**Background**

Machine builders, packaging firms and small sheet-metal shops use robots to pick flat goods: dry sheet metal, glass and cardboard. They buy gripping parts from a catalogue and fit them themselves. The catalogue's maker needs a flat vacuum suction cup, complete with its threaded fitting, and expects to sell 5,000 a year. The maker has its own machining, sheet-metal and assembly shops, and regular suppliers for casting, plastics, rubber, springs, surface treatment and standard hardware.

**Goals**

- Lift 10 kg flat at -60 kPa, with a safety factor of two.
- Hold 270 N at -90 kPa, and survive a proof pull of 540 N.
- Carry 140 N of shear on dry sheet at -90 kPa.
- Hold 0.7 mm steel sheet without dishing it by more than 0.1 mm.
- Let the user renew the worn sealing face in five minutes with one common hand tool, while the threaded joint to the gripper stays tight.
- Keep cardboard scraps over 1 mm out of the vacuum line.

**Constraints**

- The port is 1/8-27 NPSF female to ASME B1.20.3, tightened with a 25 mm spanner. Hoses have a bore of up to 6 mm.
- The flat patch on the work may be as small as 90 mm across. Nothing may reach outside that circle, gripping or free.
- From the port face to the work: 30 mm at most.
- Mass: 100 g at most, since many cups ride on one arm.
- Surroundings: 5 to 70 °C, dust, and traces of press oil.
- Making cost: 15 euros at most, with tooling written off over three years.

---

**How wide a lip**

Ten kilograms with a factor of two is 10 × 9.81 × 2 = 196 N. At 60 kPa that takes 3,270 mm², a circle of 64.5 mm. The lip must be wider, because the vacuum fades out across the band where rubber meets work. I draw a smooth band from 56 mm out to the edge of a 76.9 mm lip, and count the vacuum as reaching its middle, at 66 mm. That gives 3,421 mm² and 205 N. At -90 kPa it gives 308 N against the 270 N asked. A 70 mm lip with the same band would count to about 59 mm and give only 164 N. Going much wider eats the 90 mm patch, because the lip spreads to 79 mm as it flattens.

The skirt is a cone that tapers from its root to a thin edge, so it bends before the rest does. It flattens by 3 mm, and then the work must meet something firm. If thin sheet were free across the 56 mm circle inside the skirt, 0.7 mm steel at 90 kPa would dish by about 0.5 mm. So I put three rings of cleats under the floor, 1.5 mm high, with tips 3 mm above the free lip. The widest free spans are then an 18 mm circle in the middle and about 13 mm from the outer cleats to the lip. The cleats also carry shear close to the work. Eight radial channels, 2 mm wide, part them and lead the air to the middle.

For the rubber I choose NBR, a nitrile-PVC blend of 50 Shore A. Natural rubber would swell in the press oil, and silicone tears more easily on sheet edges.

**Holding soft rubber that must come off again**

Bonding the rubber to metal makes the strongest joint, but a worn lip then scraps the fitting and the threaded joint has to be undone. A cup merely stretched over a barb changes quickly, but only its own stiffness resists 540 N. A one-piece ring could lock it, but would have to pass over the stem or over the lip. I choose a cup that buttons onto the fitting, locked by a ring split in two. The halves come off sideways and the fitting stays put.

The cup gets an upright rim, 55 mm outside, whose top overhangs inward to 45 mm. A collar in the middle overhangs outward to 22 mm. The fitting has a 47 mm foot for the rim and a 21.2 mm hook for the collar. Both have lead-in cones, since the rubber's top edges give little help. I expect a wetted cup to go on with about 40 N, still to be tried.

The ring then does three things. Its 54.4 mm bore presses the rim's 5 mm head into the 4.6 mm beside the fitting's 45.2 mm neck. That 8% squeeze is the seal, so there is no O-ring. The rubber can bulge into 0.8 mm of space above. Lower down, a bead leaves only 1.9 mm to the foot, too narrow for the head to follow. A ridge underneath presses the cup's shelf by 0.3 mm, so that the squeeze barely tips the lip out of its plane.

Where the bead pinches it, the rim's wall has π/4 × (50.8² − 47²) = 292 mm², so 540 N stresses it to under 2 MPa. Slipping out is the real risk. I estimate the grip at over 800 N, and that needs pull tests.

From the rim the pull goes into the foot and the ring, and from the ring onto a 30 degree cone on top of the fitting's flange. Even if the ring took all of it, the cone would wedge the halves apart with only 540 × tan 30° / 2π = 50 N at each end. The squeezed rubber adds perhaps 110 N. Two M4 screws, tightened to 0.6 N m above the nut's running torque, give about 0.6 / (0.2 × 0.004) = 750 N each. Pads round the screws meet in the split, so the screws clamp solid plastic and the squeeze does not depend on the user's hand. Under the screw heads the plastic sees 750 N on 18 mm², or 42 MPa.

Both heads face the same way, so one 3 mm key does the job from one side. Identical halves would need only one cavity, but their screws would face opposite ways. I accept a second cavity. Lock nuts sit in ribbed pockets and stay there when the screws are out.

**Air and metal**

The air runs up the collar's 15 mm bore, through a bought mesh filter and out of the port. Openings of 0.5 mm at 0.8 mm pitch leave 69 mm², more than the 60 mm² of the port's 8.75 mm minor diameter. With the work on the cleats, the eight channels offer 8 × 2 × 1.5 = 24 mm², slightly less than a 6 mm hose. By then most of the air has gone.

Air trapped above the cup's floor would push it off the fitting with up to 135 N at -90 kPa (1,495 mm² between collar and groove). A 7 mm hole through the floor lets the vacuum into an annular pocket in the fitting, which also saves mass. The pocket leaves a 3 mm roof. Taken as a cantilever from its inner edge, with the load at the flange's rim, the roof sees 540 × 13 / 88 = 80 N mm per mm, or 53 MPa. Aluminium 6061-T6 yields at about 275 MPa.

The fitting has 14.3 cm³, so 39 g in aluminium. Brass would weigh 122 g and break the mass limit alone. At 5,000 a year I turn it from 55 mm bar and mill the hexagon, the pocket and a small pry notch for the filter. A die casting would need a die out of the 15 euros, and pores could leak. Black anodising protects it.

For the ring, milled halves would put minutes of machining on every product, and zinc would add some 50 g. Glass-filled nylon, PA6-GF30, is stiff and mouldable. All holes, pockets and pins run along the screws, so the mould opens that way without slides. Top and underside get 0.6 degrees of draft. The cup is compression moulded and stripped off its core: the rim stretches from 45 to 48 mm, or 7%. The mould parts at the lip's outer edge, clear of the sealing face.

**Putting it together, and changing a cup**

The filter is pressed into the fitting from below, then the wetted cup is pushed on by its cleats. The rear half, with its nuts pressed in, slides on from one side and the front half from the other. Two pins find their sockets before the rim is squeezed hard. The screws are run down in turn until the pads meet.

To change a cup, the user takes out two screws, removes the halves and peels the cup off. There are no cables, and the hose stays where it is.

**Against the brief**

- 10 kg at -60 kPa: 205 N calculated against 196 N. To be tested, as the margin is thin.
- 270 N at -90 kPa: 308 N calculated; to be tested.
- 540 N proof pull: the fitting is strong enough by calculation; the ring and the rubber's grip are to be tested.
- 140 N of shear: needs a friction of 140 / 270 = 0.52. To be tested on dry sheet; oil will lower it.
- Sheet flatness: the steel bends under 0.01 mm over its free spans; how evenly the cleats compress isn't shown, as the middle ring lies under the fitting's open pocket. That has to be worked out, then tested against the 0.1 mm.
- Cup change: one 3 mm key, met; five minutes to be tested, and also how hard users tighten the screws with a plain key.
- Scraps: met for pieces over 1 mm across, with 0.5 mm openings; a thin sliver could still pass end-on. That stays open until the buyer says whether the 1 mm means length too.
- Port and spanner: met, 1/8-27 NPSF and 24.9 mm across flats.
- Width: met, 79 mm gripping against 90 mm. Height: met, 26 mm against 30 mm. Mass: met, about 80 g against 100 g.
- 5 to 70 °C and oil: the materials suit; creep of the nylon under the screws and set of the squeezed rubber are to be tested warm. Each screw must keep more than 50 + 110 = 160 N. Dust finer than 0.5 mm passes the mesh, so the buyer must be asked whether the vacuum line stands it.
- 15 euros: not costed. Before release it takes quotes, with the tooling spread over 15,000 products. The bar-turned fitting, the slide-free moulds and the bought hardware serve it.

I accept some weak spots. The filter can only be taken out with the cup off. The screws are loose once they are out. The free floor may bulge down by up to 1 mm until work presses on the cleats. The ear's outer corner beside each nut is thin, so the ribs that grip the nut press on thicker walls.

design.py (build123d, millimetres) builds the pieces and their assembly, and ends with product, the parts list, where each made piece names the folder of its shop programs. Its other words: bodies: what moves as one, the first standing still; joins: how the copies of a body hold; order: each copy with the way it comes from, and how far; show: about six seconds of the product at work; stands: false if it is held, hung or bolted down; mounted: what a wall, door or bench holds; part_of: the larger machine; limbs: a latch, tab or flap that bends as part of its piece; carries: the load of its use; yearly: how many are made in a year; spec: the ratings, loads, sizes and flows of such a product; tools: tool points with their payload.

FILE: design.py
"""Flat vacuum suction cup, 77 mm, with a clamp-ring fitting. The made pieces share one datum: the port's axis, at the free lip."""

from functools import cache
from math import asin, cos, pi, radians, sin, sqrt, tan

from build123d import *


# Cup
LIP_D = 76.9
LIP_EDGE = 0.4
CUP_H = 13
SHELF_D, SHELF_Z = 60, 8  # top of the skirt, and floor of the recess
RIM_D, RIM_OPENING = 55, 45
OVERHANG_Z = 10  # underside of the rim's overhang and of the collar's flange
GROOVE_D = 48  # leaves a 3.5 mm wall, which keeps the rim upright as the fitting goes in
COLLAR_D, COLLAR_NECK, COLLAR_BORE = 22, 20, 15
VENT_D, VENT_R, VENT_ANGLE = 7, 17.5, 45  # lets the vacuum in above the floor
CUP_ROUND = 0.5
STROKE = 3  # the work comes to rest on the cleats
ROOT_R, ROOT_Z, FLEX = 29, 5.5, 17.5  # the skirt bends about its root by this angle: the lip rises by the stroke and spreads to 79 mm
SECTOR_EDGES = (-22.5, -16, -6, 6, 16, 22.5)
CEILING_D, CEILING_Z = 56, 4.5  # underside of the floor
CLEAT_RADII, CLEAT_W = (11, 17.5, 24), 4
CHANNELS, CHANNEL_W = 8, 2  # radial air ways between the cleats

# Fitting
HEIGHT = 26
HEX_AF = 25 - 0.1  # takes a 25 mm spanner
HEX_FACE, HEX_CHAMFER = HEX_AF - 0.3, 30  # the corners' chamfer starts on this circle
DISC_D, DISC_Z = 45, 19
DISC_ROUND = 0.5
# 1/8-27 NPSF to ASME B1.20.3: at a pitch diameter of 9.42 the crests are cut back by 0.07 and the roots by 0.09, as Dryseal asks
PORT_D, PORT_PITCH, PORT_MINOR = 10.05, 25.4 / 27, 8.75
PORT_MOUTH = 0.3
PORT_Z = 16.5  # lower end of the thread
FLANGE_D = 54  # the ring hangs on this flange
FLANGE_Z = CUP_H + 0.8  # room for the squeezed rim to bulge
FLANGE_LAND, FLANGE_TOP = 14.5, 16.4  # foot and top of its flank
FLANK = 30
NECK_D = RIM_OPENING + 0.2  # sealing band
FOOT_D, FOOT_Z = 47, SHELF_Z  # barb under the rim's overhang; it stands on the cup's floor
NOSE_D = RIM_OPENING - 0.5  # the foot's cone starts inside the rim's opening
HOOK_D, HOOK_MOUTH = COLLAR_D - 0.8, COLLAR_D + 0.6  # barb under the collar's flange; its cone starts outside the flange
LEDGE_Z, BARB_LAND = OVERHANG_Z - 0.2, 0.3  # top of both barbs, low enough for the rubber to spring over
CHAMBER_D, CHAMBER_Z = 22.4, CUP_H  # room for the collar's flange
BARB_BREAK, EDGE_BREAK = 0.1, 0.3
POCKET_R, POCKET_W, POCKET_Z, POCKET_ROUND = 17, 6, 16, 1  # annular pocket over the cup's off-centre hole

# Filter
FILTER_D, FILTER_OPEN, FILTER_H = 18, 15, 1.2
MESH_PITCH, MESH_WIRE = 0.8, 0.3  # 69 mm2 open, more than the port's bore
SEAT_D = FILTER_D - 0.1  # the nylon rim goes in and comes out with about 30 N; the cup's collar backs it up
SEAT_Z = CHAMBER_Z + FILTER_H
NOTCH_D, NOTCH_R, NOTCH_Z = 2.5, 9.25, SEAT_Z + 1  # lets a pick behind the filter's rim, and stops short of the air way

# Clamp ring
RING_D, RING_LENGTH, RING_OPENING = 63, 75, 47.2
RING_Z0, RING_Z1 = SHELF_Z, DISC_Z
EAR_R = 18.5
EAR_BLEND, BLEND_GROWTH = 6, 4  # the blend between ear and body widens up the slope
CROWN_R, KNEE_R, HEEL_R = 6, 2, 1.5  # top edge, foot of the slope, lower edge
KNEE_Z, SLOPE = 12.3, 45
SPLIT, SPLIT_ROUND = 1, 0.3
RING_DRAFT = 0.6  # along the screws
RING_BORE = FLANGE_D + 0.4
BEAD_D, BEAD_Z, BEAD_LAND = 50.8, OVERHANG_Z, 0.6  # leaves a 1.9 mm slot to the foot, which the rim's 5 mm head can't pass
BEAD_RAKE, BEAD_ROUND = 10, 0.25  # slope of its top; its underside runs out to the ridge
BEAD_LEAD = 30  # the bead runs out toward the split, so that it doesn't nip the rim
RIDGE_D, RIDGE_Z, RIDGE_LAND = 57, SHELF_Z - 0.3, 1.2  # holds the cup's shelf down against the bead's squeeze, so that the lip stays in its plane
PAD_D, PAD_DRAFT = 7.4, 10  # stops round the screws: they meet in the split and take the screws' pull
GATE_X, GATE_PAD_W, GATE_PAD_L = 34, 2, 3  # land for the gate under one ear, level with the ridge and beyond the cup's shelf
PIN_X, PIN_Z = 26.5, 17
PINS = [(-PIN_X, PIN_Z), (PIN_X, PIN_Z)]
PIN_D, PIN_REACH, PIN_PLAY = 2, 5, 0.2  # they line the halves up before the rim is squeezed hard
SCREW_X, SCREW_Z = 31.5, 13.5
SCREWS = [(-SCREW_X, SCREW_Z), (SCREW_X, SCREW_Z)]
SCREW_HOLE, COUNTERBORE, MOUTH_ROUND = 4.5, 7.5, 0.2
HEAD_SEAT = 5.8  # from the middle of the split
NUT_SEAT, NUT_POCKET, NUT_CORNER = 3.5, 7.2, 0.5  # the nut's flats lie deep in the ear, where its wall bears their torque
NUT_GRIP, NUT_FLARE = 3, 3  # length of the pocket that grips, and the lead-in angle beyond it
RIB_AF, RIB_D, RIB_LEAD = 6.7, 1, 1.2  # crush ribs: they hold a nut of 6.78 to 7 across flats when the screws are out
RIB_ANGLE = 120  # the ribs stand on the two flats with the thickest walls, away from the ear's thin outer corner

# ISO 4762 M4x18 screws in ISO 10511 M4 lock nuts. Each is run down until the pads meet, then tightened to 0.6 N m
# over the nut's own running torque (0.9 N m at most, ISO 2320): 1.5 N m at most, and 750 N with any nut
SCREW_D, SCREW_L, HEAD_D, HEAD_H, HEAD_ROUND, KEY_AF, KEY_DEPTH = 4, 18, 7, 4, 0.8, 3, 2.2
NUT_AF, NUT_HEX_H, NUT_H, NUT_CROWN = 7, 3.2, 5, (6.6, 5.6)


def flank_z(r):
    """Height of the flange's flank at radius r."""
    return FLANGE_LAND + (FLANGE_D / 2 - r) * tan(radians(FLANK))


def flank_r(z):
    """Radius of the flange's flank at height z."""
    return FLANGE_D / 2 - (z - FLANGE_LAND) / tan(radians(FLANK))


def corners(sketch, *points):
    """The sketch's vertices at these points."""
    return [sketch.vertices().sort_by_distance((*p, 0))[0] for p in points]


def make_cup():
    lip, rim, shelf = LIP_D / 2, RIM_D / 2, SHELF_D / 2
    with BuildPart() as cup:
        # Skirt, floor, rim and collar
        with BuildSketch(Plane.XZ) as section:
            Polygon(
                (COLLAR_BORE / 2, CEILING_Z), (CEILING_D / 2, CEILING_Z), (lip - LIP_EDGE, 0), (lip, LIP_EDGE),
                (shelf, SHELF_Z), (rim, SHELF_Z), (rim, CUP_H), (RIM_OPENING / 2, CUP_H), (RIM_OPENING / 2, OVERHANG_Z),
                (GROOVE_D / 2, OVERHANG_Z), (GROOVE_D / 2, SHELF_Z), (COLLAR_NECK / 2, SHELF_Z), (COLLAR_NECK / 2, OVERHANG_Z),
                (COLLAR_D / 2, OVERHANG_Z), (COLLAR_D / 2, CUP_H), (COLLAR_BORE / 2, CUP_H),
                align=None,
            )
            fillet(corners(section, (shelf, SHELF_Z), (rim, SHELF_Z), (rim, CUP_H), (CEILING_D / 2, CEILING_Z)), CUP_ROUND)
            fillet(corners(section, (GROOVE_D / 2, OVERHANG_Z), (GROOVE_D / 2, SHELF_Z)), CUP_ROUND)
        revolve(axis=Axis.Z)
        # Rings of cleats, parted by radial channels
        with BuildSketch(Plane.XY.offset(STROKE)) as cleats:
            for r in reversed(CLEAT_RADII):
                Circle(r + CLEAT_W / 2)
                Circle(r - CLEAT_W / 2, mode=Mode.SUBTRACT)
            with PolarLocations(0, CHANNELS, VENT_ANGLE):
                Rectangle(lip, CHANNEL_W, align=(Align.MIN, Align.CENTER), mode=Mode.SUBTRACT)
            fillet(cleats.vertices(), CUP_ROUND)
        extrude(amount=CEILING_Z - STROKE)
        # Off-centre hole through the floor
        with BuildSketch(Plane.XY.offset(STROKE)):
            with PolarLocations(VENT_R, 1, VENT_ANGLE):
                Circle(VENT_D / 2)
        extrude(amount=SHELF_Z - STROKE, mode=Mode.SUBTRACT)
    return cup.part


def make_fitting():
    disc, flange, foot, neck = DISC_D / 2, FLANGE_D / 2, FOOT_D / 2, NECK_D / 2
    with BuildPart() as fitting:
        # Foot with its lead-in cone, neck, flange and disc
        with BuildSketch(Plane.XZ) as section:
            Polygon(
                (0, FOOT_Z), (NOSE_D / 2, FOOT_Z), (foot, LEDGE_Z - BARB_LAND), (foot, LEDGE_Z), (neck, LEDGE_Z), (neck, FLANGE_Z),
                (flange, FLANGE_Z), (flange, FLANGE_LAND), (flank_r(FLANGE_TOP), FLANGE_TOP), (disc, FLANGE_TOP), (disc, DISC_Z), (0, DISC_Z),
                align=None,
            )
            chamfer(corners(section, (foot, LEDGE_Z)), BARB_BREAK)
            chamfer(corners(section, (flange, FLANGE_Z)), EDGE_BREAK)
            fillet(corners(section, (disc, DISC_Z), (disc, FLANGE_TOP)), DISC_ROUND)
        revolve(axis=Axis.Z)
        # Hexagon, with chamfered corners
        with BuildSketch(Plane.XY.offset(DISC_Z)):
            RegularPolygon(HEX_AF / 2, 6, major_radius=False)
        extrude(amount=HEIGHT - DISC_Z)
        fillet(fitting.edges().filter_by(GeomType.LINE).filter_by_position(Axis.Z, DISC_Z - 0.01, DISC_Z + 0.01), DISC_ROUND)
        with BuildSketch(Plane.XZ):
            face, run = HEX_FACE / 2, HEX_AF / 8
            Polygon((face, HEIGHT), (face + run, HEIGHT - run * tan(radians(HEX_CHAMFER))), (face + run, HEIGHT), align=None)
        revolve(axis=Axis.Z, mode=Mode.SUBTRACT)
        # Air way: hook and chamber for the collar, filter seat, funnel, 1/8 NPSF port
        with BuildSketch(Plane.XZ) as way:
            hook, seat, port = HOOK_D / 2, SEAT_D / 2, PORT_D / 2
            Polygon(
                (0, FOOT_Z), (HOOK_MOUTH / 2, FOOT_Z), (hook, LEDGE_Z - BARB_LAND), (hook, LEDGE_Z),
                (CHAMBER_D / 2, LEDGE_Z), (CHAMBER_D / 2, CHAMBER_Z), (seat, CHAMBER_Z), (seat, SEAT_Z), (FILTER_OPEN / 2, SEAT_Z),
                (port, PORT_Z), (port, HEIGHT - PORT_MOUTH), (port + PORT_MOUTH, HEIGHT), (0, HEIGHT),
                align=None,
            )
            chamfer(corners(way, (hook, LEDGE_Z)), BARB_BREAK)
            chamfer(corners(way, (seat, CHAMBER_Z)), EDGE_BREAK)
        revolve(axis=Axis.Z, mode=Mode.SUBTRACT)
        # Pry notch beside the filter's seat
        with BuildSketch(Plane.XY.offset(CHAMBER_Z)):
            with Locations((NOTCH_R, 0)):
                Circle(NOTCH_D / 2)
        extrude(amount=NOTCH_Z - CHAMBER_Z, mode=Mode.SUBTRACT)
        # Annular pocket
        with BuildSketch(Plane.XZ) as pocket:
            with Locations((POCKET_R, FOOT_Z)):
                Rectangle(POCKET_W, POCKET_Z - FOOT_Z, align=(Align.CENTER, Align.MIN))
            fillet(pocket.vertices().group_by(Axis.Y)[-1], POCKET_ROUND)
        revolve(axis=Axis.Z, mode=Mode.SUBTRACT)
    return fitting.part


def fall(radius, beyond):
    """How far a round of this radius has fallen in, so far beyond its start."""
    return radius - sqrt(max(radius**2 - max(beyond, 0) ** 2, 0))


def ring_radii(z):
    """Radius of the ring's round body, and of an ear, at height z."""
    a = radians(SLOPE)
    heel = fall(HEEL_R, RING_Z0 + HEEL_R - z)
    crown = fall(CROWN_R, z - RING_Z1 + CROWN_R)
    low, high = KNEE_Z + KNEE_R * sin(a), RING_Z1 - CROWN_R * (1 - sin(a))
    shoulder = fall(KNEE_R, min(z, low) - KNEE_Z) + (min(max(z, low), high) - low) * tan(a) + max(crown - CROWN_R * (1 - cos(a)), 0)
    return RING_D / 2 - heel - shoulder, EAR_R - heel - crown


@cache
def ring_skin():
    """Outside of the front half: round body and ears, blended at each level. The levels lean together for draft."""
    heel = [RING_Z0 + HEEL_R * (1 - cos(k * pi / 10)) for k in range(5)]
    band = [RING_Z0 + HEEL_R + (RING_Z1 - CROWN_R - RING_Z0 - HEEL_R) * k / 7 for k in range(7)]
    crown = [RING_Z1 - CROWN_R * (1 - sin(k * pi / 36)) for k in range(19)]
    with BuildPart() as skin:
        for z in heel + band + crown:
            body, ear = ring_radii(z)
            blend = EAR_BLEND + BLEND_GROWTH * fall(CROWN_R, z - RING_Z1 + CROWN_R)
            lean = RING_DRAFT * (2 * (z - RING_Z0) / (RING_Z1 - RING_Z0) - 1)
            with BuildSketch(Plane.XY.offset(z).rotated((lean, 0, 0))) as level:
                Circle(body)
                with GridLocations(RING_LENGTH - 2 * EAR_R, 0, 2, 1):
                    Circle(ear)
                Rectangle(2 * RING_LENGTH, RING_LENGTH, align=(Align.CENTER, Align.MAX), mode=Mode.INTERSECT)
                fillet(level.vertices().filter_by_position(Axis.Y, -RING_D, -SPLIT), blend)
        loft()
        split(bisect_by=Plane.XZ.offset(SPLIT / 2), keep=Keep.TOP)
        fillet(skin.faces().sort_by(Axis.Y)[-1].edges(), SPLIT_ROUND)
    return skin.part


def ring_room(z0, z1):
    """What the ring encloses between z0 and z1: rim, flange and disc."""
    bore, bead, ridge, opening = RING_BORE / 2, BEAD_D / 2, RIDGE_D / 2, RING_OPENING / 2
    low, high = BEAD_Z - BEAD_LAND / 2, BEAD_Z + BEAD_LAND / 2
    with BuildPart() as room:
        with BuildSketch(Plane.XZ) as section:
            Polygon(
                (0, z0), (ridge, z0), (ridge, RIDGE_Z), (bead, low), (bead, high),
                (bore, high + (bore - bead) * tan(radians(BEAD_RAKE))), (bore, flank_z(bore)), (opening, flank_z(opening)), (opening, z1), (0, z1),
                align=None,
            )
            fillet(corners(section, (bead, low), (bead, high)), BEAD_ROUND)
            fillet(section.vertices().filter_by_position(Axis.X, bore - 0.01, bore + 0.01), EDGE_BREAK)
        revolve(axis=Axis.Z)
        # Lead-in at the split
        with BuildSketch(Plane.XY.offset(z0)):
            mouth, depth = bore + SPLIT / 2, RING_BORE / 8
            throat = mouth - depth * tan(radians(BEAD_LEAD))
            Polygon((-mouth, 0), (-throat, -depth), (throat, -depth), (mouth, 0), align=None)
        extrude(amount=FLANGE_Z - z0)
    return room.part


def ring_ridge():
    """The ridge under a ring half, before its inner flank is cut."""
    inner, land, top = RIM_D / 2, RIDGE_D / 2 + RIDGE_LAND, RING_Z0 + HEEL_R / 2
    with BuildPart() as ridge:
        with BuildSketch(Plane.XZ):
            Polygon((inner, RIDGE_Z), (land, RIDGE_Z), (land + (top - RIDGE_Z) / tan(radians(SLOPE)), top), (inner, top), align=None)
        revolve(axis=Axis.Z)
        split(bisect_by=Plane.XZ.offset(SPLIT / 2), keep=Keep.TOP)
    return ridge.part


def screw_holes(seat):
    """Clearance holes for M4, cored from the split up to the seats."""
    with BuildPart() as holes:
        with BuildSketch(Plane.XZ):
            with Locations(*SCREWS):
                Circle(SCREW_HOLE / 2 + seat * tan(radians(RING_DRAFT)))
        extrude(amount=seat, taper=RING_DRAFT)
    return holes.part


def lead_ins(plane, places, diameter):
    """45 degree lead-ins for holes that run from the plane along its normal."""
    with BuildPart() as cones:
        with BuildSketch(plane):
            with Locations(*places):
                Circle(diameter / 2 + EDGE_BREAK)
        extrude(amount=2 * EDGE_BREAK, taper=45)
    return cones.part


def pin_sockets():
    """Sockets for the other half's pins, with their lead-ins."""
    face = Plane.XZ.offset(SPLIT / 2)
    with BuildPart() as sockets:
        with BuildSketch(face):
            with Locations(*PINS):
                Circle((PIN_D + PIN_PLAY) / 2)
        extrude(amount=PIN_REACH, taper=RING_DRAFT)
        add(lead_ins(face, PINS, PIN_D + PIN_PLAY))
    return sockets.part


def ring_blank(seat):
    """A ring half with its ridge, channel, stop pads, gate pad and screw holes."""
    with BuildPart() as blank:
        add(ring_skin())
        add(ring_ridge())
        add(ring_room(RING_Z0 - 1, RING_Z1 + 1), mode=Mode.SUBTRACT)
        fillet(blank.edges(Select.LAST).filter_by_position(Axis.Z, RING_Z1 - SPLIT, RING_Z1 + SPLIT).sort_by(SortBy.LENGTH)[-1], MOUTH_ROUND)
        with BuildSketch(Plane.XZ):
            with Locations(*SCREWS):
                Circle(PAD_D / 2)
        extrude(amount=SPLIT, taper=-PAD_DRAFT)
        with BuildSketch(Plane.XZ.offset(SPLIT / 2)):
            with Locations((GATE_X, RIDGE_Z)):
                Rectangle(GATE_PAD_W, HEEL_R, align=(Align.CENTER, Align.MIN))
        extrude(amount=GATE_PAD_L, taper=RING_DRAFT)
        add(screw_holes(seat), mode=Mode.SUBTRACT)
    return blank.part


def make_front_ring_half():
    with BuildPart() as half:
        add(ring_blank(HEAD_SEAT))
        # Counterbores for ISO 4762 M4 heads
        with BuildSketch(Plane.XZ.offset(HEAD_SEAT)):
            with Locations(*SCREWS):
                Circle(COUNTERBORE / 2)
        extrude(amount=EAR_R, taper=-RING_DRAFT, mode=Mode.SUBTRACT)
        mouths = half.edges(Select.LAST).filter_by(GeomType.BSPLINE).filter_by_position(Axis.Y, -RING_D, -HEAD_SEAT - 1)
        fillet(mouths, MOUTH_ROUND)
        add(lead_ins(-Plane.XZ.offset(HEAD_SEAT), [(x, -z) for x, z in SCREWS], SCREW_HOLE), mode=Mode.SUBTRACT)
        # Locating pins
        with BuildSketch(Plane.XZ.offset(SPLIT / 2)):
            with Locations(*PINS):
                Circle(PIN_D / 2)
        extrude(amount=-(SPLIT / 2 + PIN_REACH), taper=RING_DRAFT)
        chamfer(half.edges().group_by(Axis.Y)[-1], EDGE_BREAK)
    return half.part


def nut_pocket():
    """Pocket for an ISO 10511 M4 nut, from its seat along z: a hexagon that flares outward, less two crush ribs with ramps."""
    with BuildPart() as pocket:
        with BuildSketch() as hexagon:
            RegularPolygon(NUT_POCKET / 2, 6, major_radius=False, rotation=30)
            fillet(hexagon.vertices(), NUT_CORNER)
        extrude(amount=NUT_GRIP, taper=-RING_DRAFT)
        extrude(pocket.faces().sort_by(Axis.Z)[-1], amount=EAR_R - NUT_GRIP, taper=-NUT_FLARE)
        with PolarLocations((RIB_AF + RIB_D) / 2, 2, RIB_ANGLE):
            Cylinder(RIB_D / 2, NUT_GRIP - RIB_LEAD / 2, align=(Align.CENTER, Align.CENTER, Align.MIN), mode=Mode.SUBTRACT)
            with Locations((0, 0, NUT_GRIP - RIB_LEAD / 2)):
                Cone(RIB_D / 2, RIB_D / 10, RIB_LEAD, align=(Align.CENTER, Align.CENTER, Align.MIN), mode=Mode.SUBTRACT)
    return pocket.part


def make_rear_ring_half():
    pocket = nut_pocket()
    with BuildPart() as pockets:
        with Locations(Plane.XZ.offset(NUT_SEAT)), Locations((SCREW_X, SCREW_Z)):
            add(pocket)
        mirror(about=Plane.YZ)
    with BuildPart() as half:
        add(ring_blank(NUT_SEAT))
        add(lead_ins(Plane.XZ, SCREWS, SCREW_HOLE), mode=Mode.SUBTRACT)
        add(pin_sockets(), mode=Mode.SUBTRACT)
        add(pockets.part, mode=Mode.SUBTRACT)
    return half.part


def make_filter():
    # Woven wire in a moulded rim; the weave is drawn flat
    wires = int(FILTER_OPEN / MESH_PITCH)
    with BuildPart() as disc:
        with BuildSketch(Plane.XY.offset((FILTER_H - MESH_WIRE) / 2)):
            with GridLocations(MESH_PITCH, 0, wires, 1):
                Rectangle(MESH_WIRE, FILTER_D)
            with GridLocations(0, MESH_PITCH, 1, wires):
                Rectangle(FILTER_D, MESH_WIRE)
            Circle((FILTER_D + FILTER_OPEN) / 4, mode=Mode.INTERSECT)
        extrude(amount=MESH_WIRE)
        with BuildSketch(Plane.XZ):
            with Locations((FILTER_OPEN / 2, 0)):
                RectangleRounded((FILTER_D - FILTER_OPEN) / 2, FILTER_H, EDGE_BREAK, align=Align.MIN)
        revolve(axis=Axis.Z)
    return disc.part


def make_screw():
    with BuildPart() as screw:
        Cylinder(HEAD_D / 2, HEAD_H, align=(Align.CENTER, Align.CENTER, Align.MIN))
        fillet(screw.edges().sort_by(Axis.Z)[-1], HEAD_ROUND)
        Cylinder(SCREW_D / 2, SCREW_L, align=(Align.CENTER, Align.CENTER, Align.MAX))
        chamfer(screw.edges().sort_by(Axis.Z)[0], SCREW_D / 10)
        with BuildSketch(Plane.XY.offset(HEAD_H)):
            RegularPolygon(KEY_AF / 2, 6, major_radius=False, rotation=30)
        extrude(amount=-KEY_DEPTH, mode=Mode.SUBTRACT)
    return screw.part


def make_nut():
    with BuildPart() as nut:
        with BuildSketch(Plane.XZ):
            bore, flat, bevel = SCREW_D / 2, NUT_AF / 2, NUT_HEX_H / 2 / tan(radians(HEX_CHAMFER))
            Polygon(
                (bore, 0), (flat, 0), (flat + bevel, NUT_HEX_H / 2), (flat, NUT_HEX_H),
                (NUT_CROWN[0] / 2, NUT_HEX_H), (NUT_CROWN[1] / 2, NUT_H), (bore, NUT_H),
                align=None,
            )
        revolve(axis=Axis.Z)
        with BuildSketch():
            RegularPolygon(NUT_AF / 2, 6, major_radius=False, rotation=30)
        extrude(amount=NUT_H, mode=Mode.INTERSECT)
    return nut.part


def skirt_sectors():
    """Boxes that tile the skirt outside the rim, each with the bearing of its middle."""
    inner, outer, last = RIM_D / 2 + CUP_ROUND, LIP_D / 2 + 1, SECTOR_EDGES[-1]
    quarter = [
        (sqrt(inner**2 - max(y0, -y1, 0) ** 2), y0, outer, y1, asin((y0 + y1) / (ROOT_R + outer)))
        for y0, y1 in zip(SECTOR_EDGES, SECTOR_EDGES[1:])
    ] + [(last, last, outer, outer, pi / 4)]
    for _ in range(4):
        for x0, y0, x1, y1, bearing in quarter:
            yield [[x0, y0, -1], [x1, y1, SHELF_Z]], bearing
        quarter = [(-y1, x0, -y0, x1, bearing + pi / 2) for x0, y0, x1, y1, bearing in quarter]


skirt = [
    {"name": f"stroke {n}", "of": "Cup-1", "box": box, "at": [ROOT_R * cos(a), ROOT_R * sin(a), ROOT_Z], "axis": [sin(a), -cos(a), 0], "range": [0, FLEX]}
    for n, (box, a) in enumerate(skirt_sectors(), 1)
]
flat, free = {sector["name"]: FLEX for sector in skirt}, {sector["name"]: 0 for sector in skirt}

if __name__ == "__main__":
    screw, nut = make_screw(), make_nut()
    assembly = Compound(children=[
        Location() * make_cup(),  # Cup-1
        Location() * make_fitting(),  # Fitting-1
        Location((0, 0, CHAMBER_Z)) * make_filter(),  # Mesh filter-1
        Location() * make_front_ring_half(),  # Front ring half-1
        Location((0, 0, 0), (0, 0, 180)) * make_rear_ring_half(),  # Rear ring half-1
        *[Location((x, -HEAD_SEAT, z), (90, 0, 0)) * screw for x, z in SCREWS],  # Screw
        *[Location((x, NUT_SEAT, z), (-90, 0, 0)) * nut for x, z in SCREWS],  # Nut
    ])

product = {
    "name": "Flat vacuum suction cup, 77 mm, with clamp-ring fitting",
    "yearly": 5000,
    "pieces": {
        "Cup": {"folder": "cup", "material": "rubber NBR", "finish": "black rubber"},  # nitrile-PVC, 50 Shore A
        "Fitting": {"folder": "fitting", "material": "aluminium 6061-T6", "finish": "black anodised"},
        "Front ring half": {"folder": "front_ring_half", "material": "PA6-GF30", "finish": "#ffdd22 plastic"},
        "Rear ring half": {"folder": "rear_ring_half", "material": "PA6-GF30", "finish": "#ffdd22 plastic"},
        "Mesh filter": {"bought": "stainless mesh filter disc in a nylon rim 18 x 1.2, 0.5 mm openings", "material": "PA6", "finish": "stainless steel", "grams": 0.4},
        "Screw": {"bought": "ISO4762 M4x18", "finish": "blackened steel"},
        "Nut": {"bought": "ISO10511 M4", "finish": "blackened steel"},
    },
    # The screws draw the halves together until the pads meet; the bead then locks the cup's rim behind the fitting's foot
    "joins": [
        ["Mesh filter-1", "Fitting-1", "press"], ["Cup-1", "Fitting-1", "snap"],
        ["Front ring half-1", "Rear ring half-1", "clamp"], ["Front ring half-1", "Cup-1", "clamp"], ["Rear ring half-1", "Cup-1", "clamp"],
        ["Nut-1", "Rear ring half-1", "press"], ["Nut-2", "Rear ring half-1", "press"],
    ],
    "bodies": {"fitting": ["Fitting-1"]},
    "limbs": skirt,  # rim and floor are held fast, and only the skirt flattens
    "tools": [{"on": "Cup-1", "at": [0, 0, 0], "payload_kg": 10}],  # at -60 kPa, with a safety factor of 2
    "order": [
        {"put": ["Fitting-1"]},
        {"put": ["Mesh filter-1"], "from": [0, 0, -1], "travel": 10},
        {"put": ["Cup-1"], "from": [0, 0, -1], "travel": 10},  # wetted, and pushed by its cleats with about 40 N
        {"group": "rear half", "steps": [{"put": ["Rear ring half-1"]}, {"put": ["Nut-1", "Nut-2"], "from": [0, 1, 0], "travel": 20}]},
        {"put": ["@rear half"], "from": [0, 1, 0], "travel": 40},
        {"put": ["Front ring half-1"], "from": [0, -1, 0], "travel": 40},
        {"put": ["Screw-1", "Screw-2"], "from": [0, -1, 0], "travel": 35},
    ],
    "show": 2 * [{"move": flat, "seconds": 1}, {"move": flat, "seconds": 1}, {"move": free, "seconds": 1}],
    "stands": False,
    "mounted": ["Fitting-1"],
    "part_of": "vacuum gripper",
    "carries": [{"on": ["Cup-1"], "newtons": 270}],  # holding force at -90 kPa
    "spec": {
        "size": [LIP_D, LIP_D, HEIGHT],
        "grams": 80,
        "mates": [["Fitting-1", "1/8 NPSF"]],
        # The clamp's proof pull, twice the holding force, and the shear at -90 kPa
        "loads": [{"on": "Cup-1", "newtons": 540, "way": [0, 0, -1]}, {"on": "Cup-1", "newtons": 140, "way": [1, 0, 0]}],
        # The bore is that of the largest hose; the mesh offers it as many small openings
        "flows": [{"of": "air", "bar": -0.9, "in": [0, 0, CEILING_Z + 1], "out": [0, 0, HEIGHT - 1], "bore": 6}],
    },
}
